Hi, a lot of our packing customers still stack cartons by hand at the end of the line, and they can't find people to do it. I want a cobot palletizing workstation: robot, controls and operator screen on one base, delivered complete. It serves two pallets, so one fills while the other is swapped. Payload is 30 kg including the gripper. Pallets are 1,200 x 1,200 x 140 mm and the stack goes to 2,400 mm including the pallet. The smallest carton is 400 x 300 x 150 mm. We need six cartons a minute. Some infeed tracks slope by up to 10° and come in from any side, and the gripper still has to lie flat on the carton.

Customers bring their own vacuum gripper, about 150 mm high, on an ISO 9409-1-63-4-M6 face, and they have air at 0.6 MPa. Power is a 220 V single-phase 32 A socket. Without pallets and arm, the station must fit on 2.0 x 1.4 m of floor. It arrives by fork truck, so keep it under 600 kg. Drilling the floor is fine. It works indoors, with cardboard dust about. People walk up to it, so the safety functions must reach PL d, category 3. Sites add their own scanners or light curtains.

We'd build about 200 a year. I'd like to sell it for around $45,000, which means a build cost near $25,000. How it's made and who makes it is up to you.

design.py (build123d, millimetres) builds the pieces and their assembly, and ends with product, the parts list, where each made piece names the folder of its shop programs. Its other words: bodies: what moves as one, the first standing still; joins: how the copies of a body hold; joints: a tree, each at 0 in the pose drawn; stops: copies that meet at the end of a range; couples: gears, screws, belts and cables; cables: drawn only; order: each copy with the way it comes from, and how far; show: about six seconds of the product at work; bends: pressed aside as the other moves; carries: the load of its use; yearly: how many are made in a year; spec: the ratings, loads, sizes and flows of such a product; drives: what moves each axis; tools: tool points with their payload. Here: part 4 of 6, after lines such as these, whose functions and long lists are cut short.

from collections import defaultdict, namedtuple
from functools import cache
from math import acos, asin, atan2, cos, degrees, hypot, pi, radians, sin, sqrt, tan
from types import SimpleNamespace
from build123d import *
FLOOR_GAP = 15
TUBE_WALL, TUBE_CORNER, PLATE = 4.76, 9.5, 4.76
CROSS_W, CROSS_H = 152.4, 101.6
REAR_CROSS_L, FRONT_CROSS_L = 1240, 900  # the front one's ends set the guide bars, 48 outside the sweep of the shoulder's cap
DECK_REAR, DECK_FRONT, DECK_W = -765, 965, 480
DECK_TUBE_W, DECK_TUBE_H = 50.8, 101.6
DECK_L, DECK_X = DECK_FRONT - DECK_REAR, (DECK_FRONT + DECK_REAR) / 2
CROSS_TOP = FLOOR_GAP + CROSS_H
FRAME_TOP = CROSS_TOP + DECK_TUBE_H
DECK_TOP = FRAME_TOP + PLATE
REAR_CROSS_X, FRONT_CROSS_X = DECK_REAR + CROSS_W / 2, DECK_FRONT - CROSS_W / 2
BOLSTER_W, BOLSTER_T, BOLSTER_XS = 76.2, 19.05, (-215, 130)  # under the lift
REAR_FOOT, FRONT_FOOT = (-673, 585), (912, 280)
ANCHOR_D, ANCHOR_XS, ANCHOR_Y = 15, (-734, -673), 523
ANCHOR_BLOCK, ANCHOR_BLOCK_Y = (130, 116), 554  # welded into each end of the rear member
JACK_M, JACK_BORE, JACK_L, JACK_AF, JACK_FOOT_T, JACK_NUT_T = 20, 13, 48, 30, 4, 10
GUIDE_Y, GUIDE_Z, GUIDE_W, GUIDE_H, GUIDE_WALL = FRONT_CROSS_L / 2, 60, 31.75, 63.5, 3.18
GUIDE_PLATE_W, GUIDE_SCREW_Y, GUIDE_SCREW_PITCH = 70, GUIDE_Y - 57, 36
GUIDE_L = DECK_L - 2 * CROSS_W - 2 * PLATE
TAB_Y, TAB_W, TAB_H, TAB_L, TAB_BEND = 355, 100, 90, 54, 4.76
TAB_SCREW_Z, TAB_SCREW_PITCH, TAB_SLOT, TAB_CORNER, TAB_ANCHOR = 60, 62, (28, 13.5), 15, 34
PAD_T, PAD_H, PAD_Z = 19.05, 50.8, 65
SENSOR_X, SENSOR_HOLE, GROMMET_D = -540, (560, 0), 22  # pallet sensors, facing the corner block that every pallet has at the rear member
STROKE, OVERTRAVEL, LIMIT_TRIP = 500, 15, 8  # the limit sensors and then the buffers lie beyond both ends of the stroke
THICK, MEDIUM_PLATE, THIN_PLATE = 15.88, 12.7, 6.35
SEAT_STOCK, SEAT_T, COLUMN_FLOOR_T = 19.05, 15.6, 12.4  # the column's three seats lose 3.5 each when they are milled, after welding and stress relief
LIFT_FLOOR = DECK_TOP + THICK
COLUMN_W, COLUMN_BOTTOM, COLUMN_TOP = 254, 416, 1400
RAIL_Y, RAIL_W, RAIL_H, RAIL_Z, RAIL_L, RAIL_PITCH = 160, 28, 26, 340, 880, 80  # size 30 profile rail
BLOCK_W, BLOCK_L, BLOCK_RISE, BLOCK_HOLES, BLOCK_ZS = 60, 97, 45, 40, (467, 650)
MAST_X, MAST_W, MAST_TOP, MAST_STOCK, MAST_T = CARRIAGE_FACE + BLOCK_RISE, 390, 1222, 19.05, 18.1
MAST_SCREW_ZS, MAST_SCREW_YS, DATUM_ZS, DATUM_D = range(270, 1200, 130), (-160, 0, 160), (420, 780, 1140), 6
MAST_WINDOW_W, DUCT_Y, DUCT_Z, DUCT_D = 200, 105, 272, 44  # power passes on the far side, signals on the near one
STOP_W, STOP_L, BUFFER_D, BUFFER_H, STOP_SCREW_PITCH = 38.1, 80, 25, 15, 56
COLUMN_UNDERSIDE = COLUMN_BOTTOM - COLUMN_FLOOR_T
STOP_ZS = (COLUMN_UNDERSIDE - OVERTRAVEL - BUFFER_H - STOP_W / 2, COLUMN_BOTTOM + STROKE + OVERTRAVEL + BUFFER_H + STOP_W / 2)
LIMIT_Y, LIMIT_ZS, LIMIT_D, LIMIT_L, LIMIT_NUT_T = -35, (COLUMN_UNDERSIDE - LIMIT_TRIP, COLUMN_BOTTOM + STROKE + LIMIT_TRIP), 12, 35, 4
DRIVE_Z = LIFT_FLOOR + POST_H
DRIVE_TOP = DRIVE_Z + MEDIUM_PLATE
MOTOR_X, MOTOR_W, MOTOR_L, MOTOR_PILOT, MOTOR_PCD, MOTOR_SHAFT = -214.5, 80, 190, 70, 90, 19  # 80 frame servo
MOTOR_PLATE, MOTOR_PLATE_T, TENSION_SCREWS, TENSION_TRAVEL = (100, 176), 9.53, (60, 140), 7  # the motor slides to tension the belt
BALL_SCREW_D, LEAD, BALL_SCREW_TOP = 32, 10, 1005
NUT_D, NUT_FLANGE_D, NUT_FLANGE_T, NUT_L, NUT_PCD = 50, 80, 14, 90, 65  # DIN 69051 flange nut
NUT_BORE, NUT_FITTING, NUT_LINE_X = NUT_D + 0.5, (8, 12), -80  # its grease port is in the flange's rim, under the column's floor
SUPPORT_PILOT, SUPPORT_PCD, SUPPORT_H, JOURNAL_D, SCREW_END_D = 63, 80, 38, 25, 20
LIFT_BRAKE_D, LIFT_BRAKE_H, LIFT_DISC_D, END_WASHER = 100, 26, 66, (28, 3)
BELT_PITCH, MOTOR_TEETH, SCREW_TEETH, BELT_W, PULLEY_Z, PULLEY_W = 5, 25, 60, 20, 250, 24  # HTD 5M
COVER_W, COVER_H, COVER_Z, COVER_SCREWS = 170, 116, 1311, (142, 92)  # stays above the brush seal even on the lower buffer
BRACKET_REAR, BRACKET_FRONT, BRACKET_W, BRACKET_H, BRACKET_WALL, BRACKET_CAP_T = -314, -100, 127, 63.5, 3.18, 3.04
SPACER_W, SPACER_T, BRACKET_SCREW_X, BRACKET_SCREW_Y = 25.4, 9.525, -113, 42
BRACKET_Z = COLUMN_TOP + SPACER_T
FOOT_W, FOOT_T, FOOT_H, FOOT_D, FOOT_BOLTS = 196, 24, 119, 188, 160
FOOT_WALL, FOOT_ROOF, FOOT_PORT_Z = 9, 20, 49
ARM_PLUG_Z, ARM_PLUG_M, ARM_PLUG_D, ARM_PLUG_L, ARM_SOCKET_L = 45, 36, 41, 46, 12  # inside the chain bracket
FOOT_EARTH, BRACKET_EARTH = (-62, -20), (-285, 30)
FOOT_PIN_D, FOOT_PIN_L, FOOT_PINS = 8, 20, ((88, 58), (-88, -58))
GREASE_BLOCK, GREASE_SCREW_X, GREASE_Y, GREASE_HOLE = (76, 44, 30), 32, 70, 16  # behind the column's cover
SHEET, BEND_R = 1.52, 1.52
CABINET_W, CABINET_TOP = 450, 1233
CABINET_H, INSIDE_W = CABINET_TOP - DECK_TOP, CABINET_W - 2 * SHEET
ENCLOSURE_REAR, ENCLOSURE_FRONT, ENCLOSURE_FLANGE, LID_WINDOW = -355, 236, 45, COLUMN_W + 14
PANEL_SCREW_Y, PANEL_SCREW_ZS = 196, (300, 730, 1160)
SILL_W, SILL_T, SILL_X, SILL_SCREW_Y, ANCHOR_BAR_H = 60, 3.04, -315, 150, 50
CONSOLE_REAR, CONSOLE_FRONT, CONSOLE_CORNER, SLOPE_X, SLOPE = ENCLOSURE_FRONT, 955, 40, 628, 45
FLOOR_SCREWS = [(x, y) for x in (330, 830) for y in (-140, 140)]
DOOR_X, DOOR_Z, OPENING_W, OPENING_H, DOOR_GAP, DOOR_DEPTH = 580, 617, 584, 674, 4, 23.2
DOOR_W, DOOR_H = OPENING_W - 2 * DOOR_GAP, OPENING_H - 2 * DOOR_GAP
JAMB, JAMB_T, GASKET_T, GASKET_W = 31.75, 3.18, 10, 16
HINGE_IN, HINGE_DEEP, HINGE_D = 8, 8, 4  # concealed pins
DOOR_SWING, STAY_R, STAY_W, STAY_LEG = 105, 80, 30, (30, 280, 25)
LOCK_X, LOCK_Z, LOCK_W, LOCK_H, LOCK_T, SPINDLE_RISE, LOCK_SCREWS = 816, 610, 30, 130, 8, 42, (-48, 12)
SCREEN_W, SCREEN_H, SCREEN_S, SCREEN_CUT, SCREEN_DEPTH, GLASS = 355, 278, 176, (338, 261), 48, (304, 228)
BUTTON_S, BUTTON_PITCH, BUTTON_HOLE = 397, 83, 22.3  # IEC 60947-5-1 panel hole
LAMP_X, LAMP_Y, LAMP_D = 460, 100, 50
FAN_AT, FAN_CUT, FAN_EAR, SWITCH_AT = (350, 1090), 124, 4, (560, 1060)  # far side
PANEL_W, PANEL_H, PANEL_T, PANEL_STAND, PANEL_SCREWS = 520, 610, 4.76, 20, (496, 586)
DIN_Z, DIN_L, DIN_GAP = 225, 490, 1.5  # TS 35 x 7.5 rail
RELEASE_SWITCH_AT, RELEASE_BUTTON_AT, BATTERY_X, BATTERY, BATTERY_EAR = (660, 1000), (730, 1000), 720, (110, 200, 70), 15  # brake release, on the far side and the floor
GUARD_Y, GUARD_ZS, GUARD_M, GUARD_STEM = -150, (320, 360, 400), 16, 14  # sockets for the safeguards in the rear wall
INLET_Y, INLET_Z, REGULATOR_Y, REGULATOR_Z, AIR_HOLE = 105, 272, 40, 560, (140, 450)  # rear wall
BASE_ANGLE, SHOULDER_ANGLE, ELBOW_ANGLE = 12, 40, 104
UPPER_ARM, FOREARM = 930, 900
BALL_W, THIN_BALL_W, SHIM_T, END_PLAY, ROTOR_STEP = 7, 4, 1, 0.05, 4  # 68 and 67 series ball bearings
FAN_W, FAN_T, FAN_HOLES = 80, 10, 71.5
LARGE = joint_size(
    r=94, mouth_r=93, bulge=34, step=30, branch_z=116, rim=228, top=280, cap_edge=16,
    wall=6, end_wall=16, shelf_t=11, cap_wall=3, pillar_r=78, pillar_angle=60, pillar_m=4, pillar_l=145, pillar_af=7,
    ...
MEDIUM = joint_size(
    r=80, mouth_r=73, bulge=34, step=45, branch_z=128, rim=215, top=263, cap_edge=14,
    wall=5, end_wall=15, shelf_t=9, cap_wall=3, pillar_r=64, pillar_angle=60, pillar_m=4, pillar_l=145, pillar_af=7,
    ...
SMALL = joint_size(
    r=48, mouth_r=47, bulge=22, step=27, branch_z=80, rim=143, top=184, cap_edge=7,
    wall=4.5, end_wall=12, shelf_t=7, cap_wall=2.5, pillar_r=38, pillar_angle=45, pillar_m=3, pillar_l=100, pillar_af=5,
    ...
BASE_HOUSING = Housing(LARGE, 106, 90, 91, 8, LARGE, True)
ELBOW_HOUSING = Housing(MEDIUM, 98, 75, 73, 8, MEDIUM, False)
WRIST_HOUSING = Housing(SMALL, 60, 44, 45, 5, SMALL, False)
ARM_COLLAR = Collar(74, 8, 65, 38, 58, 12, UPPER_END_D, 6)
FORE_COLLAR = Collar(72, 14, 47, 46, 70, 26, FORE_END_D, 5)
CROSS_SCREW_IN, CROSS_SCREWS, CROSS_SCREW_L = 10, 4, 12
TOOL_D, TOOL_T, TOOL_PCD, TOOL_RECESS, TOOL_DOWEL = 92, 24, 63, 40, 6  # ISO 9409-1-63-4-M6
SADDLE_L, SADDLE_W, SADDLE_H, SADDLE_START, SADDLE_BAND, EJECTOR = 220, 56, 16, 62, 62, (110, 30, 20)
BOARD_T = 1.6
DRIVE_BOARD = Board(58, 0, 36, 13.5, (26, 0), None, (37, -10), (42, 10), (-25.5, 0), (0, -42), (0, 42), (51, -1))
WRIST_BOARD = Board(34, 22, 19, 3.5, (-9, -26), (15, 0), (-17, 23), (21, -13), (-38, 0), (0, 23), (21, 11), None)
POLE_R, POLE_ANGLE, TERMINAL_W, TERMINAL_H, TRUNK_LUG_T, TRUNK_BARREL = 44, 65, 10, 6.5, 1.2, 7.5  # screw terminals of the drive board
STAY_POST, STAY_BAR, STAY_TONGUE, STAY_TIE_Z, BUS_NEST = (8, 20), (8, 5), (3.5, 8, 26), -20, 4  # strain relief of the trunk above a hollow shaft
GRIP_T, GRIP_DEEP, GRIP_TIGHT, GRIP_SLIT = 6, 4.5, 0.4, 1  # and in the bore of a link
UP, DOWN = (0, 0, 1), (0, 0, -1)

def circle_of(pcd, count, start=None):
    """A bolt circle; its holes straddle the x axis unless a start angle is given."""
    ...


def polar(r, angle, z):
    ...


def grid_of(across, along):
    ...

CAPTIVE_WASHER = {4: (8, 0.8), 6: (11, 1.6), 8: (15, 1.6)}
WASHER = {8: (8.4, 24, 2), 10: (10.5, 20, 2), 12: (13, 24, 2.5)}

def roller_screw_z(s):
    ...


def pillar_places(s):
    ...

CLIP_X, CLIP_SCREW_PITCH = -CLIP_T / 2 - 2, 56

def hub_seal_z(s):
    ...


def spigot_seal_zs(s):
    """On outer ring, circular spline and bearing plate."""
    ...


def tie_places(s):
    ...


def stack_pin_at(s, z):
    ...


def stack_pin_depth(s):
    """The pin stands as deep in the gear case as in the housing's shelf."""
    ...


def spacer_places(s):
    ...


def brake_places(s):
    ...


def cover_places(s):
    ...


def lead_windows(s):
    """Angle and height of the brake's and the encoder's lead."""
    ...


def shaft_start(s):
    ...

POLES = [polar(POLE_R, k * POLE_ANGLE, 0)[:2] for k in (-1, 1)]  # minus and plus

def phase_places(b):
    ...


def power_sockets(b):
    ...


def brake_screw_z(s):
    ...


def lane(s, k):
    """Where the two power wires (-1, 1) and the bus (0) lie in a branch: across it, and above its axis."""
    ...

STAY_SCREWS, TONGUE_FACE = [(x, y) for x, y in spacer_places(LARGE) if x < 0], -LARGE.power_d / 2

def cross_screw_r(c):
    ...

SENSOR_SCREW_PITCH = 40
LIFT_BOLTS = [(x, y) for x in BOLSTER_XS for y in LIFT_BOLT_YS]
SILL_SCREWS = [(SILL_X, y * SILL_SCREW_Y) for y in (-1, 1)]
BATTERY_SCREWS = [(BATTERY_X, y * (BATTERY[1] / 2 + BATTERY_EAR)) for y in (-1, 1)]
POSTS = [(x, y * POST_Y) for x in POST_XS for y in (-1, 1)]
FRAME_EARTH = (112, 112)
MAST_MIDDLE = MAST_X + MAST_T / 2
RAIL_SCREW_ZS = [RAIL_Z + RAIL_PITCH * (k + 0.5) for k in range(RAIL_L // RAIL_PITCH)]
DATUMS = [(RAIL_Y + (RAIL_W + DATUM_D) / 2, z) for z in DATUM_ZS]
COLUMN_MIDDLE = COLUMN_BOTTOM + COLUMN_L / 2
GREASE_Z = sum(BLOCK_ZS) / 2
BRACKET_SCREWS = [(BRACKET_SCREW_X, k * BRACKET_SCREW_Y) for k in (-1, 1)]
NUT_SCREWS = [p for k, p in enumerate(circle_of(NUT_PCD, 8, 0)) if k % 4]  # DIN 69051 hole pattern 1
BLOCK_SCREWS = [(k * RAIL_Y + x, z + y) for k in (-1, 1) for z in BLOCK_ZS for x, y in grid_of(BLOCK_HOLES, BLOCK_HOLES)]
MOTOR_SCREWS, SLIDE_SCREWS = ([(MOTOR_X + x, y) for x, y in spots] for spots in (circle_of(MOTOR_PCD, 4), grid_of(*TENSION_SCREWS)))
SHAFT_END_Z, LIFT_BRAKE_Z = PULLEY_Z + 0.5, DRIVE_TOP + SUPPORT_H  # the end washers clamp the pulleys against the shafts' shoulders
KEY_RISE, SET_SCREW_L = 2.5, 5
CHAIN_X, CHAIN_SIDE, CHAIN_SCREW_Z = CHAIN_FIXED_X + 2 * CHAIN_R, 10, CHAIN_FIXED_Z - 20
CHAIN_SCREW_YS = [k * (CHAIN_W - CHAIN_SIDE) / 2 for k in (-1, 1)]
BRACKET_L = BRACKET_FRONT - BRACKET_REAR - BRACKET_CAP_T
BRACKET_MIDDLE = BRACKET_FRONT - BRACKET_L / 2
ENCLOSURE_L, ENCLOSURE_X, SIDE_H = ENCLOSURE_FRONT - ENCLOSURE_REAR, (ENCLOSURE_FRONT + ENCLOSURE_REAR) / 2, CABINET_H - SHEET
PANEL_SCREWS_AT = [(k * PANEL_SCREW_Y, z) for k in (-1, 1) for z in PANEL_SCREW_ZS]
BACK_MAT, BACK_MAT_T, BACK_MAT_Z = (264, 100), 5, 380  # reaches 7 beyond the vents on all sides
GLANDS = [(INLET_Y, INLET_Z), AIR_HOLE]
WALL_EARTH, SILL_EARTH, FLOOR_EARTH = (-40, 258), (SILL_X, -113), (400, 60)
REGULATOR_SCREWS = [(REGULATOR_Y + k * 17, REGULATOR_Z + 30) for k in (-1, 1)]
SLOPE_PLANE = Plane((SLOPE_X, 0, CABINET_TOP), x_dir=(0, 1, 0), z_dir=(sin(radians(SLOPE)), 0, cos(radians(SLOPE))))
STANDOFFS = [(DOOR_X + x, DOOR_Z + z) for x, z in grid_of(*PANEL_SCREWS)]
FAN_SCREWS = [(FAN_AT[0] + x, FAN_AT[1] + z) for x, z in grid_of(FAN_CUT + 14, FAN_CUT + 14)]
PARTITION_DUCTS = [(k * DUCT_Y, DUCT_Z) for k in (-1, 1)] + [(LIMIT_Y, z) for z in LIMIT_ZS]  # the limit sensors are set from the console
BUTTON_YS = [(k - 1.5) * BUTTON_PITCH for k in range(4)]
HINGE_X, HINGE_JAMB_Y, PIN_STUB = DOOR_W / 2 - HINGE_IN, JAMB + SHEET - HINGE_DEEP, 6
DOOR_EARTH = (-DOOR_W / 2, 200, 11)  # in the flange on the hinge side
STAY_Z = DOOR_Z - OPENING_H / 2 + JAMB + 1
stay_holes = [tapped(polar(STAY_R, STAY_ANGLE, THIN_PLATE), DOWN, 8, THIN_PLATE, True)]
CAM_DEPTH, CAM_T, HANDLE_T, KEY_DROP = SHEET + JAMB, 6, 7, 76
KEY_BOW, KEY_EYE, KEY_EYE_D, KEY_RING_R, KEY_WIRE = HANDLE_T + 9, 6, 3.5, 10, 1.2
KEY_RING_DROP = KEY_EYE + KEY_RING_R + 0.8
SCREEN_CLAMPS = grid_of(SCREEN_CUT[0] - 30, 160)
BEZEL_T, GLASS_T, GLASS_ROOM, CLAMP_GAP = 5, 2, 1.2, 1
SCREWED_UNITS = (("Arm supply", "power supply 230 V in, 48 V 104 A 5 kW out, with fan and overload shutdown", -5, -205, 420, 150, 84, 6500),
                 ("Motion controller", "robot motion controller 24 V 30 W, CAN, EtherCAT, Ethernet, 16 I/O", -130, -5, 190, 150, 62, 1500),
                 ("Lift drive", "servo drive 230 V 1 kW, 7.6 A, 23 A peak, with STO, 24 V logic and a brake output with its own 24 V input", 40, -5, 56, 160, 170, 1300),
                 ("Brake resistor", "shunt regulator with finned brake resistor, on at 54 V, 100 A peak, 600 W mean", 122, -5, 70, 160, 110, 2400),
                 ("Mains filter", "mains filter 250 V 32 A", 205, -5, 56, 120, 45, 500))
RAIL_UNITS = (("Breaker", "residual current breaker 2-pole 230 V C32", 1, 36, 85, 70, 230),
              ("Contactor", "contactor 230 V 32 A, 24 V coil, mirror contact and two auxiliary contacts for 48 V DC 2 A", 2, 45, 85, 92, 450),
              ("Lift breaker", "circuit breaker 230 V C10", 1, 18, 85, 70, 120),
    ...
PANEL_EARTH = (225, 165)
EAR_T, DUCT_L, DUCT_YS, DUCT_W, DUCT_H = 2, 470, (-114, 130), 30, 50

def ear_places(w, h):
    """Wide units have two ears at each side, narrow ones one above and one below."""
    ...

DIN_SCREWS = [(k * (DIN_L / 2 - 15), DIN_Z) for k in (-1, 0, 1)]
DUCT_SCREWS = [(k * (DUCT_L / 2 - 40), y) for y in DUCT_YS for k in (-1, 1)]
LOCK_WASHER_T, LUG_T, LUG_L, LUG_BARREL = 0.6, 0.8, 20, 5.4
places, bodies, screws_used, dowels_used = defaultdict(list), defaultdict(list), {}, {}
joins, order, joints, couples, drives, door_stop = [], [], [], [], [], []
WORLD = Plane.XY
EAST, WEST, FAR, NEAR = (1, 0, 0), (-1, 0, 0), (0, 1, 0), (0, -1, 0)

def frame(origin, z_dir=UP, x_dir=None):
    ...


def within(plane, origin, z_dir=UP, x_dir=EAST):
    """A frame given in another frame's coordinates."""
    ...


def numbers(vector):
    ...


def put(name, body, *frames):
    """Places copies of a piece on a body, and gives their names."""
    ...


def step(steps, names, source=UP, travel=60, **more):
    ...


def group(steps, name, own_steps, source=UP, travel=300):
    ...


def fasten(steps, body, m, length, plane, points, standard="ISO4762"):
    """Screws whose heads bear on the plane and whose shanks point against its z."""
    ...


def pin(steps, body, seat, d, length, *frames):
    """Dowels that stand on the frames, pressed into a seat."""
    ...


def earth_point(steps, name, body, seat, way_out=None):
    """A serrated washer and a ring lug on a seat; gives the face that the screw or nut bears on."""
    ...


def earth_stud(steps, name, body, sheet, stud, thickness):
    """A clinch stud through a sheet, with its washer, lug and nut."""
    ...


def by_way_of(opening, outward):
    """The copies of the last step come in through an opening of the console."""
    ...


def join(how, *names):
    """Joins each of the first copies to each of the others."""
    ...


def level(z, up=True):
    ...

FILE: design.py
def lay_out_base():
    steps, tube_z, across = [], CROSS_TOP + DECK_TUBE_H / 2, FLOOR_GAP + CROSS_H / 2
    members = []
    for name, x, length, foot in (("Rear cross member", REAR_CROSS_X, REAR_CROSS_L, REAR_FOOT), ("Front cross member", FRONT_CROSS_X, FRONT_CROSS_L, FRONT_FOOT)):
        member = step(steps, put(name, "frame", frame((x, 0, across), UP, FAR)))
        members.append(member)
        for k in (-1, 1):
            if foot is REAR_FOOT:
                seat = put("Anchor block", "frame", frame((x, k * ANCHOR_BLOCK_Y, FLOOR_GAP + TUBE_WALL + THICK * (k < 0)), (0, 0, k), EAST))
            else:
                seat = put("Weld nut", "frame", frame((foot[0], k * foot[1], FLOOR_GAP + TUBE_WALL)))
            join("weld", member, step(steps, seat, (0, k, 0), 200), step(steps, put("Cross member cap", "frame", frame((x, k * (length / 2 - PLATE), across), (0, k, 0), EAST)), (0, k, 0)))
    rails = step(steps, put("Deck rail", "frame", *[frame((DECK_X, k * (DECK_W - DECK_TUBE_W) / 2, tube_z), UP, (-k, 0, 0)) for k in (-1, 1)]), UP, 120)
    ends = step(steps, put("Deck end", "frame", *[frame((DECK_X + k * (DECK_L - DECK_TUBE_W) / 2, 0, tube_z), UP, (0, k, 0)) for k in (-1, 1)]), UP, 120)
    bolsters = step(steps, put("Deck bolster", "frame", *[frame((x, 0, FRAME_TOP - BOLSTER_T), UP, EAST) for x in BOLSTER_XS]))
    deck = step(steps, put("Deck plate", "frame", level(FRAME_TOP)))
    pads = step(steps, put("Bracket pad", "frame", *[frame((DECK_FRONT, k * TAB_Y, PAD_Z), EAST, FAR) for k in (-1, 1)]), EAST)
    join("weld", rails, ends, bolsters, deck, *members)
    join("weld", ends, deck)
    join("weld", members[1], pads)
    order.extend(steps)
    join("crimp", deck, step(order, put("Rivet nut", "frame", *[frame((x, y, DECK_TOP)) for x, y in FLOOR_SCREWS + SILL_SCREWS + BATTERY_SCREWS]), UP, 25))
    for j, member in zip((-1, 1), members):
        spots = [(DECK_X + j * (GUIDE_L / 2 + PLATE), y, GUIDE_Z + z) for y, z in grid_of(2 * GUIDE_SCREW_Y, GUIDE_SCREW_PITCH)]
        join("crimp", member, step(order, put("Rivet nut", "frame", *[frame(p, (-j, 0, 0)) for p in spots]), (-j, 0, 0), 25))
    for n, (x, y) in enumerate((x, k * y) for x, y in (REAR_FOOT, FRONT_FOOT) for k in (-1, 1)):
        steps = []
        step(steps, put("Levelling foot", "frame", frame((x, y, 0))))
        step(steps, put("Foot lock nut", "frame", frame((x, y, FLOOR_GAP - 8))), UP, 80)
        group(order, f"foot {n + 1}", steps, DOWN, 90)
    for n, (x, y) in enumerate((x, k * ANCHOR_Y) for x in ANCHOR_XS for k in (-1, 1)):
        steps = []
        step(steps, put("Jack screw", "frame", frame((x, y, 0))))
        step(steps, put("Jack nut", "frame", frame((x, y, FLOOR_GAP - JACK_NUT_T))), UP, JACK_L)
        group(order, f"jack {n + 1}", steps, DOWN, 60)
    face = DECK_FRONT + PAD_T
    step(order, put("Floor bracket", "frame", *[frame((face, k * TAB_Y, 0), UP, EAST) for k in (-1, 1)]), EAST)
    bolts = [(k * TAB_Y + j * TAB_SCREW_PITCH / 2, TAB_SCREW_Z) for k in (-1, 1) for j in (-1, 1)]
    step(order, put("Washer M12", "frame", *[frame((face + PLATE, y, z), EAST) for y, z in bolts]), EAST)
    fasten(order, "frame", 12, 25, Plane.YZ.offset(face + PLATE + WASHER[12][2]), bolts)
    for k in (-1, 1):
        steps = []
        bar = step(steps, put("Guide bar", "frame", frame((DECK_X, k * (GUIDE_Y - GUIDE_W / 2), GUIDE_Z), UP, EAST)))
        for j in (-1, 1):
            join("weld", bar, step(steps, put("Guide bar plate", "frame", frame((DECK_X + j * GUIDE_L / 2, k * GUIDE_Y, GUIDE_Z), (j, 0, 0), (0, -k, 0))), (j, 0, 0)))
        group(order, f"guide bar {k}", steps, (0, k, 0), 350)
        for j in (-1, 1):
            fasten(order, "frame", 8, 16, frame((DECK_X + j * GUIDE_L / 2, k * GUIDE_SCREW_Y, GUIDE_Z), (-j, 0, 0), UP), [(i * GUIDE_SCREW_PITCH / 2, 0) for i in (-1, 1)])
        sensor = frame((SENSOR_X, k * (DECK_W - DECK_TUBE_W) / 2, CROSS_TOP), DOWN, (k, 0, 0))
        step(order, put("Pallet sensor", "frame", sensor), DOWN, 25)
        fasten(order, "frame", 4, 8, sensor.offset(3), [(i * SENSOR_SCREW_PITCH / 2, 0) for i in (-1, 1)])

def lay_out_lift():
    steps, face = [], frame((MAST_X, 0, 0), WEST, NEAR)
    base = step(steps, put("Lift base", "frame", level(DECK_TOP)))
    join("weld", base, step(steps, put("Mast cheek", "frame", Plane.XZ.offset(MAST_W / 2), Plane.XZ.offset(-MAST_W / 2 - THIN_PLATE)), UP, 60))
    mast = step(steps, put("Mast", "frame", face.offset(-MAST_T)), EAST)
    fasten(steps, "frame", 8, 35, level(DECK_TOP, False), [(MAST_MIDDLE, y) for y in MAST_SCREW_YS], "ISO10642")
    for k in (-1, 1):
        fasten(steps, "frame", 8, 20, frame((MAST_MIDDLE, k * (MAST_W / 2 + THIN_PLATE), 0), (0, k, 0), UP), [(z, 0) for z in MAST_SCREW_ZS])
    group(order, "lift frame", steps, UP, 60)
    fasten(order, "frame", 16, 40, level(LIFT_FLOOR), LIFT_BOLTS)
    fasten(order, "frame", 5, 12, earth_point(order, "frame", "frame", frame((*FRAME_EARTH, LIFT_FLOOR), UP, EAST)), [(0, 0)], "ISO7380")
    join("press", mast, step(order, put("Duct bush", "frame", *[within(face, (k * DUCT_Y, DUCT_Z, 0)) for k in (-1, 1)]), WEST, 25))
    pin(order, "frame", mast, DATUM_D, 16, *[within(face, (x, z, -11)) for x, z in DATUMS])
    step(order, put("Rail", "frame", *[within(face, (k * RAIL_Y, RAIL_Z, 0)) for k in (-1, 1)]), WEST)
    fasten(order, "frame", 8, 25, face.offset(RAIL_H - 12), [(k * RAIL_Y, z) for k in (-1, 1) for z in RAIL_SCREW_ZS])
    for z in BLOCK_ZS:
        step(order, put("Rail block", "column", *[within(face, (k * RAIL_Y, z, 0)) for k in (-1, 1)]), UP, MAST_TOP + BLOCK_L - z)
    for z, k in zip(STOP_ZS, (1, -1)):
        step(order, put("Stop block", "frame", frame((MAST_X, 0, z), WEST, (0, 0, k))), WEST)
        fasten(order, "frame", 8, 50, face.offset(STOP_W), [(j * STOP_SCREW_PITCH / 2, z) for j in (-1, 1)], "ISO10642")
        step(order, put("Buffer", "frame", frame((MAST_X - STOP_W / 2, 0, z + k * STOP_W / 2), (0, 0, k))), (0, 0, k), 20)
    sensors = [frame((MAST_X, LIMIT_Y, z), WEST) for z in LIMIT_ZS]
    step(order, put("Limit sensor", "frame", *[f.offset(LIMIT_NUT_T) for f in sensors]), WEST)
    step(order, put("Sensor nut", "frame", *sensors), WEST, 20)
    step(order, put("Sensor nut", "frame", *[f.offset(-MAST_T - LIMIT_NUT_T) for f in sensors]), EAST, 20)
    step(order, put("Drive post", "frame", *[frame((x, y, LIFT_FLOOR)) for x, y in POSTS]))

    steps, drive, underside = [], [], COLUMN_UNDERSIDE
    column = step(steps, put("Column", "column", frame((0, 0, COLUMN_MIDDLE), WEST, UP)))
    join("weld", column, step(steps, put("Column top", "column", level(COLUMN_TOP - SEAT_T))), step(steps, put("Column bottom", "column", level(underside)), DOWN),
         step(steps, put("Carriage", "column", Plane.YZ.offset(COLUMN_W / 2)), EAST))
    join("press", column, step(steps, put("Line bush", "column", *[frame((COLUMN_W / 2, k * GREASE_Y, GREASE_Z), EAST) for k in (-1, 1)]), EAST, 25))
    join("press", ["Column bottom-1"], step(steps, put("Line bush", "column", frame((NUT_LINE_X, 0, underside), DOWN)), DOWN, 25))
    hand_hole = frame((0, -COLUMN_W / 2, COVER_Z), NEAR, EAST)
    steps.append({"put": put("Grease distributor", "column", hand_hole.offset(-TUBE_WALL)), "path": [[0, (COLUMN_W - GREASE_BLOCK[2]) / 2 - TUBE_WALL, 0], [0, 0, 200]]})
    fasten(steps, "column", 5, 12, hand_hole, [(k * GREASE_SCREW_X, 0) for k in (-1, 1)], "ISO10642")
    ball_screw = put("Ball screw", "lift screw", WORLD)
    step(steps, ball_screw + put("Ball nut", "column", level(underside)), DOWN, 660)
    fasten(steps, "column", 8, 25, level(underside - NUT_FLANGE_T, False), NUT_SCREWS)
    step(drive, put("Drive plate", "frame", level(DRIVE_Z)))
    inner = put("Support inner rings", "lift screw", level(DRIVE_TOP))
    step(drive, put("Screw support", "frame", level(DRIVE_TOP)) + inner)
    step(drive, put("Brake sleeve", "frame", *[frame((x, y, DRIVE_TOP)) for x, y in circle_of(SUPPORT_PCD, 4)]))
    step(drive, put("Lift brake", "frame", level(LIFT_BRAKE_Z)) + put("Lift brake disc", "lift screw", level(LIFT_BRAKE_Z)))
    fasten(drive, "frame", 8, 70, level(LIFT_BRAKE_Z + LIFT_BRAKE_H - 8.5), circle_of(SUPPORT_PCD, 4))
    step(drive, put("Motor plate", "frame", level(DRIVE_Z - MOTOR_PLATE_T)), DOWN)
    step(drive, put("Wide washer", "frame", *[frame((x, y, DRIVE_TOP)) for x, y in SLIDE_SCREWS]), UP, 20)
    fasten(drive, "frame", 8, 25, level(DRIVE_TOP + WASHER[8][2]), SLIDE_SCREWS)
    motor = frame((MOTOR_X, 0, DRIVE_Z), UP, EAST)
    shaft = put("Lift motor shaft", "lift motor", motor)
    step(drive, put("Lift motor", "frame", motor) + shaft)
    fasten(drive, "frame", 5, 16, level(DRIVE_Z + 8), MOTOR_SCREWS)
    group(steps, "lift drive", drive, DOWN, 130)
    join("press", ball_screw, inner)  # the support's own locknut also draws the rings and the brake's hub against the screw's shoulder
    for name, body, x, bore in (("Screw pulley", "lift screw", 0, SCREW_END_D), ("Motor pulley", "lift motor", MOTOR_X, MOTOR_SHAFT)):
        step(steps, put(name, body, frame((x, 0, PULLEY_Z), UP, EAST)), DOWN)
        step(steps, put("Set screw", body, frame((x + bore / 2 + KEY_RISE + SET_SCREW_L, 0, PULLEY_Z + PULLEY_W / 2), EAST)), EAST, 45)
        step(steps, put("End washer", body, frame((x, 0, PULLEY_Z))), DOWN, 15)
        fasten(steps, body, 6, 16, frame((x, 0, PULLEY_Z - END_WASHER[1]), DOWN), [(0, 0)])
    # The endless belt is slipped over the pulleys with the motor slid in; its teeth aren't drawn
    steps.append({"put": put("Lift belt", "frame", level(PULLEY_Z + (PULLEY_W - BELT_W) / 2)), "in_place": "wound"})
    group(order, "column", steps, WEST, 520)
    fasten(order, "column", 8, 25, frame((COLUMN_W / 2, 0, 0), WEST, NEAR), BLOCK_SCREWS)
    step(order, put("Washer M10", "frame", *[frame((x, y, DRIVE_TOP)) for x, y in POSTS]), UP, 20)
    fasten(order, "frame", 10, 75, level(DRIVE_TOP + WASHER[10][2]), POSTS)
    joints.extend([{"name": "lift", "type": "slide", "on": "frame", "moves": "column", "at": [MAST_X, 0, BLOCK_ZS[0]], "axis": UP, "range": [-OVERTRAVEL, STROKE + OVERTRAVEL]},
                   {"name": "lift screw", "type": "hinge", "on": "frame", "moves": "lift screw", "at": [0, 0, DRIVE_TOP], "axis": UP},
                   {"name": "lift motor", "type": "hinge", "on": "frame", "moves": "lift motor", "at": [MOTOR_X, 0, DRIVE_TOP], "axis": UP}])
    couples.extend([{"follows": "lift screw", "drive": "lift", "ratio": -360 / LEAD, "between": ["Ball screw-1", "Ball nut-1"], "unit": True},
                    {"follows": "lift motor", "drive": "lift screw", "between": ["Motor pulley-1", "Screw pulley-1"], "belt": "Lift belt-1"}])
    # 3.2 N m at 3,000 rpm through 25:60 and a lead of 10, at 85%; the lift drive limits the peak to what the stops bear
    drives.append({"joint": "lift", "by": ["Lift motor-1", "Lift motor shaft-1"], "rated": 4100, "peak": 6000, "speed": 208, "brake": True})


PLUG = frame((-500, -30, DECK_TOP), UP, (-0.8, -0.6, 0))
CHAIN_ANCHOR = frame((ENCLOSURE_REAR + SHEET, 0, CHAIN_SCREW_Z), EAST, FAR)
ARM_PLUG = frame((-FOOT_D / 2, 0, COLUMN_TOP + ARM_PLUG_Z), WEST, UP)


def lay_out_enclosure():
    steps, sides, inside = [], [], ENCLOSURE_L / 2 - SHEET
    for k in (-1, 1):
        sides += step(steps, put("Enclosure side", "frame", frame((ENCLOSURE_X, k * CABINET_W / 2, DECK_TOP), UP, (-k, 0, 0))), (0, k, 0))
    sill = step(steps, put("Enclosure sill", "frame", level(DECK_TOP)), DOWN)
    join("weld", sides, sill, step(steps, put("Chain anchor", "frame", CHAIN_ANCHOR), EAST, 20), step(steps, put("Enclosure lid", "frame", level(CABINET_TOP - SHEET))))
    for side, k in zip(sides, (-1, 1)):
        for j in (-1, 1):
            join("press", [side], step(steps, put("Clinch nut", "frame", *[frame((ENCLOSURE_X + j * inside, k * PANEL_SCREW_Y, z), (-j, 0, 0)) for z in PANEL_SCREW_ZS]), (-j, 0, 0), 10))
    earth_stud(steps, "enclosure", "frame", sill, frame((*SILL_EARTH, DECK_TOP), UP, EAST), SILL_T)
    step(steps, put("Edge trim", "frame", frame((CHAIN_X, 0, CABINET_TOP - SHEET), UP, EAST)), UP, 15)
    join("glue", step(steps, put("Column brush", "frame", level(CABINET_TOP)), UP, 15), ["Enclosure lid-1"])
    group(order, "enclosure", steps, UP, 1200)
    fasten(order, "frame", 8, 16, level(DECK_TOP + SILL_T), SILL_SCREWS)
    cover = frame((0, -COLUMN_W / 2, COVER_Z), NEAR, EAST)
    step(order, put("Column cover", "column", cover), NEAR, 20)
    fasten(order, "column", 5, 8, cover.offset(SHEET), grid_of(*COVER_SCREWS), "ISO7380")


def push_in_grip(steps, name, body, face, link):
    join("press", link, step(steps, put(name, body, face.offset(-GRIP_DEEP - GRIP_T)), face.z_dir, 40))


def lay_out_foot():
    pin(order, "column", ["Column top-1"], FOOT_PIN_D, FOOT_PIN_L, *[frame((x, y, COLUMN_TOP - FOOT_PIN_L / 2)) for x, y in FOOT_PINS])
    steps = []
    foot = step(steps, put("Foot", "column", level(COLUMN_TOP)))
    eye = earth_point(steps, "foot", "column", frame((*FOOT_EARTH, COLUMN_TOP + FOOT_H - FOOT_ROOF), DOWN, FAR), [[0, 0, -FOOT_H]])
    fasten(steps, "column", 5, 12, eye, [(0, 0)], "ISO7380")
    steps[-1]["travel"] = FOOT_H
    step(steps, put("Arm socket", "column", ARM_PLUG), WEST, 20)
    step(steps, put("Hose gland", "column", frame((FOOT_D / 2, 0, COLUMN_TOP + FOOT_PORT_Z), EAST, FAR)), EAST, 20)
    push_in_grip(steps, "Base grip", "column", frame((0, 0, COLUMN_TOP + FOOT_H), UP, WEST), foot)
    group(order, "arm foot", steps, UP, 60)
    step(order, put("Washer M12", "column", *[frame((x, y, COLUMN_TOP + FOOT_T)) for x, y in grid_of(FOOT_BOLTS, FOOT_BOLTS)]), UP, 20)
    fasten(order, "column", 12, 40, level(COLUMN_TOP + FOOT_T + WASHER[12][2]), grid_of(FOOT_BOLTS, FOOT_BOLTS))
    step(order, put("Arm plug", "column", ARM_PLUG), WEST, 30)


def lay_out_chain():
    """The bracket slides over the arm's plug and guards it; its seats and spacers are left bare, so its earth point serves the column."""
    step(order, put("Bracket spacer", "column", frame((BRACKET_SCREW_X, 0, COLUMN_TOP), UP, EAST)), WEST)
    steps, height = [], BRACKET_Z + BRACKET_H / 2
    bracket = step(steps, put("Chain bracket", "column", frame((BRACKET_MIDDLE, 0, height), UP, EAST)))
    join("weld", bracket, step(steps, put("Chain bracket cap", "column", frame((BRACKET_REAR, 0, height), EAST, FAR)), WEST))
    eye = earth_point(steps, "column", "column", frame((*BRACKET_EARTH, BRACKET_Z + BRACKET_WALL), UP, EAST), [[0, 0, 20], [BRACKET_L + 20, 0, 0]])
    fasten(steps, "column", 5, 6, eye, [(0, 0)], "ISO7380")
    steps[-1]["travel"] = BRACKET_H + 10
    join("press", bracket, step(steps, put("Duct bush", "column", frame((CHAIN_X, 0, BRACKET_Z), DOWN)), DOWN, 25))
    step(steps, put("Bracket spacer", "column", frame((BRACKET_SCREW_X, 0, BRACKET_Z + BRACKET_WALL), UP, EAST)), EAST, 30)  # clamps the tube's floor from wall to wall
    group(order, "chain bracket", steps, WEST, 60)
    fasten(order, "column", 8, 35, level(BRACKET_Z + BRACKET_WALL + SPACER_T), BRACKET_SCREWS)
    # The chain is fed through the lid link by link; its loop is drawn standing, and in truth rises by half of the stroke
    order.append({"put": put("Drag chain run", "column", WORLD) + put("Drag chain loop", "frame", WORLD), "in_place": "threaded"})
    fasten(order, "column", 5, 12, level(BRACKET_Z + BRACKET_WALL), [(CHAIN_X, y) for y in CHAIN_SCREW_YS])
    fasten(order, "frame", 5, 16, frame(CHAIN_ANCHOR.origin, WEST, FAR), [(y, 0) for y in CHAIN_SCREW_YS], "ISO10642")

    steps, outer = [], ENCLOSURE_REAR - SHEET
    wall = step(steps, put("Enclosure back", "frame", Plane.YZ.offset(outer)))
    join("glue", step(steps, put("Back vent mat", "frame", frame((ENCLOSURE_REAR, 0, BACK_MAT_Z), EAST, FAR)), EAST, 20), wall)
    earth_stud(steps, "rear wall", "frame", wall, frame((outer, *WALL_EARTH), EAST, NEAR), SHEET)
    step(steps, put("Cable gland", "frame", *[frame((outer, y, z), WEST) for y, z in GLANDS]), WEST, 20)
    step(steps, put("Gland nut", "frame", *[frame((ENCLOSURE_REAR, y, z), EAST) for y, z in GLANDS]), EAST, 20)
    step(steps, put("Safeguard socket", "frame", *[frame((outer, GUARD_Y, z), WEST, UP) for z in GUARD_ZS]), WEST, 20)
    step(steps, put("Socket nut", "frame", *[frame((ENCLOSURE_REAR, GUARD_Y, z), EAST) for z in GUARD_ZS]), EAST, 20)
    step(steps, put("Air regulator", "frame", frame((outer, REGULATOR_Y, REGULATOR_Z), WEST, NEAR)), WEST, 20)
    fasten(steps, "frame", 5, 8, Plane.YZ.offset(ENCLOSURE_REAR), REGULATOR_SCREWS, "ISO7380")
    group(order, "rear wall", steps, WEST, 60)
    fasten(order, "frame", 6, 12, frame((outer, 0, 0), WEST, NEAR), PANEL_SCREWS_AT, "ISO7380")
    join("rests", step(order, put("Mains plug", "frame", PLUG)), ["Deck plate-1"])


PANEL = frame((DOOR_X, CABINET_W / 2 - PANEL_STAND - PANEL_T, DOOR_Z), NEAR, EAST)
RAIL_XS = {}


def lay_out_back_plate():
    steps = []
    sheet = step(steps, put("Back plate", "frame", PANEL.offset(-PANEL_T)))
    earth_stud(steps, "back plate", "frame", sheet, within(PANEL, (*PANEL_EARTH, -PANEL_T), UP, WEST), PANEL_T)
    rail = step(steps, put("DIN rail", "frame", within(PANEL, (0, DIN_Z, 0))), NEAR)
    fasten(steps, "frame", 4, 8, PANEL.offset(1), DIN_SCREWS, "ISO7380")
    step(steps, put("Wiring duct", "frame", *[within(PANEL, (0, y, 0)) for y in DUCT_YS]), NEAR)
    fasten(steps, "frame", 4, 8, PANEL.offset(2), DUCT_SCREWS, "ISO7380")
    for name, _, x, y, w, h, *_ in SCREWED_UNITS:
        step(steps, put(name, "frame", within(PANEL, (x, y, 0))), NEAR, 180)
        fasten(steps, "frame", 4, 8, within(PANEL, (x, y, EAR_T)), ear_places(w, h), "ISO7380")
    x = 2 - DIN_L / 2
    for name, _, count, w, *_ in RAIL_UNITS:
        for _ in range(count):
            unit = step(steps, put(name, "frame", within(PANEL, (x + w / 2, DIN_Z, 0))), NEAR, 130)
            join("snap", unit, rail)
            RAIL_XS[unit[0]], x = x + w / 2, x + w + DIN_GAP
    group(order, "back plate", steps, NEAR, 450)
    fasten(order, "frame", 6, 12, PANEL, grid_of(*PANEL_SCREWS), "ISO7380")


def lay_out_console():
    steps, wall, far = [], -CABINET_W / 2, CABINET_W / 2
    wrap = step(steps, put("Console wrap", "frame", WORLD))
    heel, (half_w, half_h) = wall + SHEET + JAMB, (OPENING_W / 2 + JAMB_T, OPENING_H / 2 + JAMB_T)
    sill = step(steps, put("Sill jamb", "frame", frame((DOOR_X, heel, DOOR_Z - half_h), UP, WEST)), FAR)
    head = step(steps, put("Head jamb", "frame", frame((DOOR_X, heel, DOOR_Z + half_h), DOWN, EAST)), FAR)
    uprights = step(steps, put("Side jamb", "frame", *[frame((DOOR_X + k * half_w, heel, DOOR_Z), (-k, 0, 0), (0, 0, -k)) for k in (-1, 1)]), FAR)
    top = step(steps, put("Console top", "frame", WORLD), UP, CABINET_H + 20)
    floor = step(steps, put("Console floor", "frame", level(DECK_TOP)), DOWN)
    join("weld", wrap, sill, head, uprights, top, floor)
    join("weld", top, floor)
    join("press", wrap, step(steps, put("Standoff", "frame", *[frame((x, far, z), NEAR) for x, z in STANDOFFS]), FAR, 25))
    earth_stud(steps, "console", "frame", floor, frame((*FLOOR_EARTH, DECK_TOP), UP, WEST), SHEET)
    group(order, "console", steps, EAST, 60)
    through_door = lambda: by_way_of((DOOR_X, 0, DOOR_Z), NEAR)
    fasten(order, "frame", 8, 16, level(DECK_TOP + SHEET), FLOOR_SCREWS)
    through_door()
    for y, z in PANEL_SCREWS_AT:
        fasten(order, "frame", 6, 12, Plane.YZ.offset(CONSOLE_REAR + SHEET), [(y, z)], "ISO7380")
        through_door()
        order[-1]["path"].insert(1, [0, -y, 0])  # clear of the jambs
    step(order, put("Duct grommet", "frame", *[frame((CONSOLE_REAR, y, z), EAST) for y, z in PARTITION_DUCTS[:2]]), EAST, 30)
    through_door()
    for y, z in PARTITION_DUCTS[2:]:
        step(order, put("Duct grommet", "frame", frame((CONSOLE_REAR, y, z), EAST)), EAST, 30)
        through_door()
    step(order, put("Small grommet", "frame", frame((*SENSOR_HOLE, DECK_TOP))), UP, 10)
    through_door()

    step(order, put("Main switch", "frame", frame((SWITCH_AT[0], far, SWITCH_AT[1]), FAR, EAST)), FAR, 30)
    step(order, put("Switch contacts", "frame", frame((SWITCH_AT[0], far - SHEET, SWITCH_AT[1]), NEAR, EAST)), NEAR, 30)
    through_door()
    selector, release = (frame((x, far, z), FAR, EAST) for x, z in (RELEASE_SWITCH_AT, RELEASE_BUTTON_AT))
    step(order, put("Release switch", "frame", selector), FAR, 30)
    step(order, put("Release contacts", "frame", within(selector, (0, 0, -SHEET), DOWN)), NEAR, 30)
    through_door()
    step(order, put("Push button", "frame", release), FAR, 40)
    step(order, put("Panel nut", "frame", within(release, (0, 0, -SHEET), DOWN)), NEAR, 40)
    through_door()
    step(order, put("Release battery", "frame", frame((BATTERY_X, 0, DECK_TOP + SHEET), UP, EAST)), UP, 20)
    through_door()
    fasten(order, "frame", 8, 16, level(DECK_TOP + SHEET + EAR_T), BATTERY_SCREWS)
    through_door()
    lamps = [frame((LAMP_X, k * LAMP_Y, CABINET_TOP)) for k in (-1, 1)]
    step(order, put("Lamp base", "frame", *lamps), UP, 30)
    step(order, put("Lamp dome", "frame", *[f.offset(20) for f in lamps]), UP, 30)
    step(order, put("Panel nut", "frame", *[within(f, (0, 0, -SHEET), DOWN) for f in lamps]), DOWN, 25)
    through_door()
    out, buttons = SLOPE_PLANE.z_dir, [within(SLOPE_PLANE, (y, -BUTTON_S, 0)) for y in BUTTON_YS]
    step(order, put("Stop legend", "frame", buttons[0]), out, 10)
    step(order, put("Stop button", "frame", buttons[0].offset(1)), out, 25)
    step(order, put("Stop contacts", "frame", within(buttons[0], (0, 0, -SHEET), DOWN)), -out, 60)
    through_door()
    step(order, put("Push button", "frame", *buttons[1:]), out, 40)
    step(order, put("Panel nut", "frame", *[within(f, (0, 0, -SHEET), DOWN) for f in buttons[1:]]), -out, 60)
    through_door()
    screen = within(SLOPE_PLANE, (0, -SCREEN_S, 0))
    panel = step(order, put("Touchscreen", "frame", screen), out, 70)
    join("glue", step(order, put("Screen glass", "frame", screen.offset(BEZEL_T - GLASS_T)), out, 10), panel)
    step(order, put("Screen clamp", "frame", *[within(screen, (x, y, -SCREEN_DEPTH - CLAMP_GAP), UP, (x, 0, 0)) for x, y in SCREEN_CLAMPS]), -out, 55)
    through_door()
    fasten(order, "frame", 4, 10, within(screen, (0, 0, -SCREEN_DEPTH - CLAMP_GAP - 3), DOWN), SCREEN_CLAMPS)
    through_door()
    lay_out_back_plate()

    hinge = (DOOR_X - HINGE_X, wall + HINGE_DEEP)
    join("glue", step(order, put("Door gasket", "frame", frame((DOOR_X, heel - JAMB_T, DOOR_Z), NEAR, EAST)), NEAR), sill, head, uprights)
    join("press", step(order, put("Hinge pin", "frame", frame((*hinge, DOOR_Z - OPENING_H / 2))), UP, 15), sill)
    steps, lock = [], frame((LOCK_X, wall, LOCK_Z), NEAR, EAST)
    spindle = within(lock, (0, SPINDLE_RISE, 0))
    leaf = frame((DOOR_X, wall, DOOR_Z), FAR, EAST)
    skin, stay = step(steps, put("Door", "door", leaf)), frame((*hinge, STAY_Z), UP, EAST)
    join("weld", skin, step(steps, put("Door stay", "door", stay), FAR))
    earth_stud(steps, "door", "door", skin, within(leaf, DOOR_EARTH, EAST, NEAR), SHEET)
    step(steps, put("Lock plate", "door", lock) + put("Lock handle", "latch", spindle), NEAR)
    fasten(steps, "door", 4, 6, within(lock, (0, 0, -SHEET), DOWN), [(0, -z) for z in LOCK_SCREWS], "ISO7380")
    key = step(steps, put("Door key", "latch", within(spindle, (0, -KEY_DROP, LOCK_T + 2))), NEAR, 20)
    loop = within(spindle, (0, -KEY_DROP - KEY_RING_DROP, LOCK_T + 2 + KEY_BOW))
    key_ring, spare = put("Key ring", "latch", loop), put("Spare key", "latch", within(loop, (0, -KEY_RING_R - 1.1, 0)))
    step(steps, spare, NEAR, 20)
    steps.append({"put": key_ring, "in_place": "opened"})
    join("linked", key_ring, key, spare)
    order.extend([{"group": "door", "steps": steps}, {"put": ["@door"], "turn": {"at": [*hinge, DOOR_Z], "axis": DOWN, "angle": 90}, "path": [[0, 0, 3.4], [0, -150, 0]]}])
    step(order, put("Hinge screw", "frame", frame((*hinge, DOOR_Z + DOOR_H / 2 + 13))), UP, 20)
    fan = frame((FAN_AT[0], far, FAN_AT[1]), FAR, EAST)
    step(order, put("Hinge nut", "frame", frame((*hinge, DOOR_Z + half_h))), UP, 50)
    by_way_of(fan.origin, FAR)
    step(order, put("Lock cam", "latch", spindle.offset(-CAM_DEPTH - CAM_T)), FAR, 60)
    by_way_of(fan.origin, FAR)
    fasten(order, "latch", 5, 8, within(spindle, (0, 0, -CAM_DEPTH - CAM_T), DOWN), [(0, 0)], "ISO7380")
    by_way_of(fan.origin, FAR)
    door_stop.extend(fasten(order, "door", 8, 20, stay.offset(THIN_PLATE), [stay_holes[0].at[:2]]) + sill)
    by_way_of(fan.origin, FAR)
    step(order, put("Filter fan", "frame", fan), FAR, 70)
    step(order, put("Tapping screw", "frame", *[frame((x, far + FAN_EAR, z), FAR) for x, z in FAN_SCREWS]), FAR, 30)
    # The handle turns a quarter between stops inside the lock, which aren't drawn
    joints.extend([{"name": "door", "type": "hinge", "on": "frame", "moves": "door", "at": [*hinge, DOOR_Z], "axis": DOWN, "range": [0, DOOR_SWING], "after": {"latch": 90}, "holds_by": "hand"},
                   {"name": "latch", "type": "hinge", "on": "door", "moves": "latch", "at": numbers(spindle.origin), "axis": NEAR, "range": [0, 90], "holds_by": ["Lock cam-1", "Side jamb-2"]}])


AHEAD = Vector(-cos(radians(BASE_ANGLE)), sin(radians(BASE_ANGLE)), 0)
ASIDE = Vector(UP).cross(AHEAD)
ALONG_UPPER, ALONG_FORE = (AHEAD * sin(radians(a)) + Vector(UP) * cos(radians(a)) for a in (SHOULDER_ANGLE, SHOULDER_ANGLE + ELBOW_ANGLE))
J1 = frame((0, 0, COLUMN_TOP + FOOT_H), UP, ASIDE)
J2 = frame(J1.from_local_coords((BASE_HOUSING.reach, 0, LARGE.branch_z)), ASIDE, ALONG_UPPER)
J3 = frame(J2.from_local_coords((UPPER_ARM, 0, LARGE.branch_z - MEDIUM.branch_z)), ASIDE, -ALONG_UPPER)
J4 = frame(J3.origin - ASIDE * ELBOW_HOUSING.reach + ALONG_FORE * MEDIUM.branch_z, -ALONG_FORE, ASIDE)
J5 = frame(J4.origin + ALONG_FORE * (FOREARM - MEDIUM.branch_z) + ASIDE * SMALL.branch_z, -ASIDE, -ALONG_FORE)
J6 = frame(J5.origin + ASIDE * WRIST_HOUSING.reach - Vector(UP) * SMALL.branch_z, UP, -ASIDE)

# A joint: its name, size, housing, frame, the x of what it is screwed to, the bodies of output and housing, gear set, ratio, axis, range, speed, rated and peak torque.
# Rated is the motor's torque through the gear at 80%, within the gear's limit for average torque; peak is the gear's repeated peak.
# Each range is 180 degrees to either side of the joint's zero; within it, the controller's zones keep the arm off itself and the station.
Axle = namedtuple("Axle", "name size housing at clock output body gear ratio axis range speed rated peak")
AXES = (Axle("base", "Large", "Base housing", J1, EAST, "column", "turret", "Base", 100, UP, (BASE_ANGLE - 180, BASE_ANGLE + 180), 180, 680, 1270),
        Axle("shoulder", "Large", "Shoulder housing", J2, UP, "turret", "upper arm", "Shoulder", 160, ASIDE, (-180 - SHOULDER_ANGLE, 180 - SHOULDER_ANGLE), 120, 1088, 1530),
        Axle("elbow", "Medium", "Elbow housing", J3, J4.z_dir, "elbow", "upper arm", "Elbow", -120, ASIDE, (-180 - ELBOW_ANGLE, 180 - ELBOW_ANGLE), 150, 480, 800),
        Axle("forearm roll", "Medium", "Roll housing", J4, ASIDE, "forearm", "elbow", "Roll", -100, ALONG_FORE, (-180, 180), 180, 400, 730),
        Axle("wrist pitch", "Small", "Wrist housing", J5, UP, "wrist", "forearm", "Wrist", -120, ASIDE, (SHOULDER_ANGLE + ELBOW_ANGLE - 360, SHOULDER_ANGLE + ELBOW_ANGLE), 210, 96, 217),
        Axle("tool turn", "Small", "Tool housing", J6, AHEAD, "tool", "wrist", "Wrist", -120, UP, (-180, 180), 210, 96, 217))
SIZES, housing_of = {"Large": LARGE, "Medium": MEDIUM, "Small": SMALL}, {}

def build_drive(steps, a, out):
    """A drive, stacked on its link from the output flange to the end cover. Gives its two motor parts and the wave generator and flexspline of its gear."""
    s, at, up, spin = SIZES[a.size], a.at, a.at.z_dir, a.name + " rotor"
    own = lambda part, body, where: put(f"{a.size} {part}", body, where)
    add_on = lambda part, body, where, into=steps, source=up, travel=s.top: step(into, own(part, body, where), source, travel)
    on_ring, on_spline, on_plate = (at.offset(z) for z in spigot_seal_zs(s))
    inner = []
    flange = add_on("output flange", a.output, out, inner)
    add_on("hub O-ring", a.output, out.offset(hub_seal_z(s)), inner, up, 15)
    if a is not AXES[-1]:  # no cable passes through the last joint
        join("press", flange, add_on("cable bush", a.output, within(out, (0, 0, 0), DOWN), inner, -up, 15))
    group(steps, a.name + " flange", inner, up, 40)
    step(steps, own("roller inner ring", a.output, out) + own("roller outer ring", a.body, at), up, s.z_hub + 10)
    fasten(steps, a.output, s.out_m, s.out_l, out.offset(roller_screw_z(s)), circle_of(s.out_pcd, s.out_n))  # threadlocker under the heads seals their holes
    add_on("spigot O-ring", a.body, on_ring, travel=15)
    flex = step(steps, put(f"{a.gear} flexspline", a.output, out), up)
    fasten(steps, a.output, s.boss_m, s.boss_l, out.offset(s.z_hub + s.boss_t), circle_of(s.boss_pcd, 8))
    gear_case = add_on("gear case", a.body, at, travel=s.z_plate)
    on_pin = within(at, stack_pin_at(s, s.z_spline - stack_pin_depth(s)), UP, polar(1, s.stack_pin_angle, 0))
    join("press", gear_case, add_on("diamond pin", a.body, on_pin, travel=s.stack_pin_l + 5))
    inner = []
    step(inner, put(f"{a.gear} circular spline", a.body, at), up)
    add_on("spigot O-ring", a.body, on_spline, inner, -up, 15)
    group(steps, a.name + " spline", inner, up, 60)

    inner = []
    add_on("bearing plate", a.body, at, inner)
    add_on("spigot O-ring", a.body, on_plate, inner, -up, 15)
    races = own("ball inner ring", spin, at.offset(s.z_front))
    step(inner, races + own("ball outer ring", a.body, at.offset(s.z_front)), up, 20)
    shaft = add_on("rotor shaft", spin, at, inner)
    cam = step(inner, put(f"{a.gear} wave generator", spin, at), -up)
    seal = add_on("shaft seal", spin, at.offset(shaft_start(s)), inner, -up, 15)
    magnets = add_on("rotor", spin, at, inner)
    races += own("ball inner ring", spin, at.offset(s.z_rear))
    step(inner, races[1:] + own("ball outer ring", a.body, at.offset(s.z_rear)), up)
    group(steps, spin, inner, up, 40)
    inner = []
    case = add_on("motor case", a.body, at, inner)
    add_on("shim", a.body, at.offset(s.z_rear + BALL_W), inner, -up, 110)
    coils = add_on("stator", a.body, at, inner, -up, 110)
    group(steps, a.name + " stator", inner, up, 130)
    fasten(steps, a.body, s.tie_m, s.tie_l, at.offset(s.z_shelf), tie_places(s), "ISO10642")

    disc = own("brake disc", spin, at)
    step(steps, own("brake", a.body, at) + disc, up, 100)
    fasten(steps, a.body, s.small_m, s.brake_screw_l, at.offset(brake_screw_z(s)), brake_places(s))
    motor_ring = add_on("motor encoder ring", spin, at)
    tube = add_on("cable tube", a.output, out)
    output_ring = add_on("output encoder ring", a.output, out)
    inner = []
    cover = add_on("end cover", a.body, at, inner)
    add_on("encoder reader", a.body, at, inner, -up, 50)
    fasten(inner, a.body, 3, 6, within(at, (0, 0, s.z_reader), DOWN), brake_places(s))
    group(steps, a.name + " end cover", inner, up, 60)
    fasten(steps, a.body, s.small_m, s.cover_screw_l, at.offset(s.z_end), cover_places(s), "ISO10642")
    shell = own("tube bearing outer ring", a.body, at.offset(s.z_end - THIN_BALL_W))
    step(steps, own("tube bearing inner ring", a.output, out.offset(s.z_end - THIN_BALL_W)) + shell, up, 15)
    for angle, z in lead_windows(s):
        window = within(at, polar(s.case_d / 2 - 0.8, angle, z), polar(1, angle, 0), UP)
        join("press", cover, add_on("lead grommet", a.body, window, source=window.z_dir, travel=15))
    if a is not AXES[-1]:
        join("press", tube, add_on("cable bush", a.output, out.offset(s.z_end + 1), travel=15))
    join("press", shaft, cam, races, disc, seal)
    join("glue", shaft, magnets, motor_ring)  # the thin rings are bonded against their shoulders with retaining compound
    join("glue", tube, output_ring)
    join("glue", cover, shell)
    join("glue", tube, flange)  # cures while the bearing centres the tube, and lets go when warmed
    join("glue", case, coils)
    return coils + magnets, cam + flex


def board_of(s):
    return WRIST_BOARD if s is SMALL else DRIVE_BOARD


def trunk_lug(s, k, to_branch):
    """The lug of the minus (-1) or plus (1) wire on a drive board. Both lugs of a pole share a terminal, so the arm's current doesn't cross the board."""
    pole = Vector(polar(POLE_R, k * POLE_ANGLE, s.z_board + BOARD_T + TERMINAL_H + TRUNK_LUG_T * (not to_branch)))
    return frame(pole, UP, Vector(s.riser_r * to_branch, lane(s, k)[0], pole.Z) - pole)


def fit_board(steps, a):
    s, at, up = SIZES[a.size], a.at, a.at.z_dir
    b, kind, top, parts = board_of(s), "Wrist" if s is SMALL else "Drive", at.offset(s.z_board + BOARD_T), []
    solder = lambda name, plane, spots, source=up: join("solder", card, step(parts, put(name, a.body, *[within(plane, p) for p in spots]), source, 20))
    card = step(parts, put(f"{kind} board", a.body, at.offset(s.z_board)), up)
    solder(f"{kind} board spacer", at.offset(s.z_end), spacer_places(s), -up)
    solder("Power plug", top, power_sockets(b))
    if s is SMALL:
        solder("Motor plug", top, [b.motor])
    else:
        solder("Board terminal", top, POLES + phase_places(b))
        join("glue", step(steps, put("Heat pad", a.body, at.offset(s.z_end)), up), [f"{a.size} end cover-{len(places[a.size + ' end cover'])}"])
    group(steps, a.name + " board", parts, up, 100)
    stayed = a in AXES[:3]  # the trunk passes these three shafts, and ends at the roll joint
    fasten(steps, a.body, s.small_m, 10, top, [p for p in spacer_places(s) if not (stayed and p in STAY_SCREWS)])
    if s is SMALL:
        return
    layers = (True, False) if stayed else (True,)
    for to_branch in layers:
        step(steps, put("Trunk lug", a.body, *[within(at, f.origin, UP, f.x_dir) for f in (trunk_lug(s, k, to_branch) for k in (-1, 1))]), up)
    step(steps, put("Phase lug", a.body, *[within(top, (x, y, TERMINAL_H), UP, WEST) for x, y in phase_places(b)]), up)
    for spots, lugs, length in ((POLES, len(layers) * TRUNK_LUG_T, 4 + 2 * len(layers)), (phase_places(b), LUG_T, 6)):
        step(steps, put("Lock washer", a.body, *[within(top, (x, y, TERMINAL_H + lugs)) for x, y in spots]), up)
        fasten(steps, a.body, 5, length, top.offset(TERMINAL_H + lugs + LOCK_WASHER_T), spots, "ISO7380")
    if stayed:
        parts = []
        stay = step(parts, put("Trunk stay", a.body, top), up)
        parts.append({"put": put("Trunk tie", a.body, top.offset(STAY_TIE_Z)), "in_place": "tied"})
        join("tie", parts[-1]["put"], stay)
        group(steps, a.name + " stay", parts, up, 80)
        fasten(steps, a.body, s.small_m, 10 + STAY_POST[1], top.offset(STAY_POST[1]), STAY_SCREWS)


def lay_out_joint(steps, a, link):
    """The drive is stacked in the socket of a link; the housing goes over it, with the leads standing in the notches of its shelf."""
    s, at, up, spin = SIZES[a.size], a.at, a.at.z_dir, a.name + " rotor"
    out = frame(at.origin, up, a.clock)
    pin(steps, a.output, link, s.pin_d, s.pin_l, within(out, (s.pin_r, 0, -s.pin_l / 2)))
    motor, gear = build_drive(steps, a, out)
    housing_of[a.name] = step(steps, put(a.housing, a.body, at), up, s.top)
    heads = at.offset(s.z_heads + CAPTIVE_WASHER[s.ring_m][1])
    step(steps, put(f"{a.size} ring screw", a.body, *[within(heads, p) for p in circle_of(s.ring_pcd, s.ring_n)]), up, s.ring_l + 12)
    fit_board(steps, a)
    step(steps, put(f"{a.size} cap pillar", a.body, *[within(at, (x, y, s.z_heads)) for x, y in pillar_places(s)]), up, s.pillar_l)

    parent, child = (a.output, a.body) if a.ratio > 0 else (a.body, a.output)
    joints.extend([{"name": a.name, "type": "hinge", "on": parent, "moves": child, "at": numbers(at.origin), "axis": numbers(a.axis), "range": a.range},
                   {"name": spin, "type": "hinge", "on": a.body, "moves": spin, "at": numbers(at.offset(s.z_stack).origin), "axis": numbers(a.axis)}])
    couples.append({"follows": spin, "drive": a.name, "ratio": a.ratio, "between": gear, "unit": True})
    drives.append({"joint": a.name, "by": motor, "rated": a.rated, "peak": a.peak, "speed": a.speed, "brake": True})


def close_joint(a):
    s, up = SIZES[a.size], a.at.z_dir
    join("glue", housing_of[a.name], step(order, put(f"{a.size} cap gasket", a.body, a.at), up, 130))
    if s is LARGE:
        steps, roof = [], within(a.at, (-s.bulge / 2, 0, s.top))
        shell = step(steps, put("Large cap", a.body, a.at))
        join("glue", shell, step(steps, put("Vent mat", a.body, a.at), -up, 60))
        step(steps, put("Filter guard", a.body, roof) + put("Filter mat", a.body, roof), up, 20)
        step(steps, put("Joint fan", a.body, roof.offset(-s.cap_wall - FAN_T)), -up, 120)
        fasten(steps, a.body, 4, 20, within(roof, (0, 0, -s.cap_wall - FAN_T), DOWN), grid_of(FAN_HOLES, FAN_HOLES), "ISO7380")
        group(order, a.name + " cap", steps, up, 130)
    else:
        step(order, put(f"{a.size} cap", a.body, a.at), up, 130)
    fasten(order, a.body, s.pillar_m, 10, a.at.offset(s.z_pillar + s.cap_wall), pillar_places(s))


def branch_face(at, h):
    return within(at, (h.reach, 0, h.size.branch_z), EAST, UP)


def screw_on_collar(steps, name, c, at, h, body, length, link):
    face = branch_face(at, h)
    pin(steps, body, link, h.mate.pin_d, h.mate.pin_l, within(face, (h.mate.pin_r, 0, -h.mate.pin_l / 2)))
    collar = step(steps, put(name, body, face), face.z_dir, 20)
    fasten(steps, body, h.mate.out_m, length, face.offset(c.floor), circle_of(h.mate.out_pcd, h.mate.out_n))
    return collar, face


def cross_screws(c, face, body):
    for x, y in circle_of(2 * cross_screw_r(c), CROSS_SCREWS):
        fasten(order, body, c.cross_m, CROSS_SCREW_L, within(face, (x, y, c.length - CROSS_SCREW_IN), (x, y, 0), UP), [(0, 0)], "ISO10642")


def on_link(origin, along, angle, toward=1):
    """A frame on a link's axis, its x turned by an angle from the joint axes toward the link's outer side."""
    return frame(origin, along * toward, ASIDE * cos(radians(angle)) + along.cross(ASIDE) * sin(radians(angle)))


SHOULDER, WRIST = J2.offset(LARGE.branch_z).origin, J5.offset(SMALL.branch_z).origin
SHOULDER_CLIP = within(J2, (CLIP_X, -LARGE.r, LARGE.branch_z), EAST, NEAR)
ELBOW_CLIP = on_link(SHOULDER + ALONG_UPPER * (UPPER_ARM - ELBOW_HOUSING.reach - ARM_COLLAR.lip), ALONG_UPPER, 128)
FORE_CLIP = on_link(J4.origin + ALONG_FORE * FORE_COLLAR.lip, ALONG_FORE, 60, -1)
SADDLE = on_link(WRIST - ALONG_FORE * SADDLE_START, ALONG_FORE, 35, -1)
TOOL_FACE = frame(J6.offset(-TOOL_T).origin, UP, AHEAD)
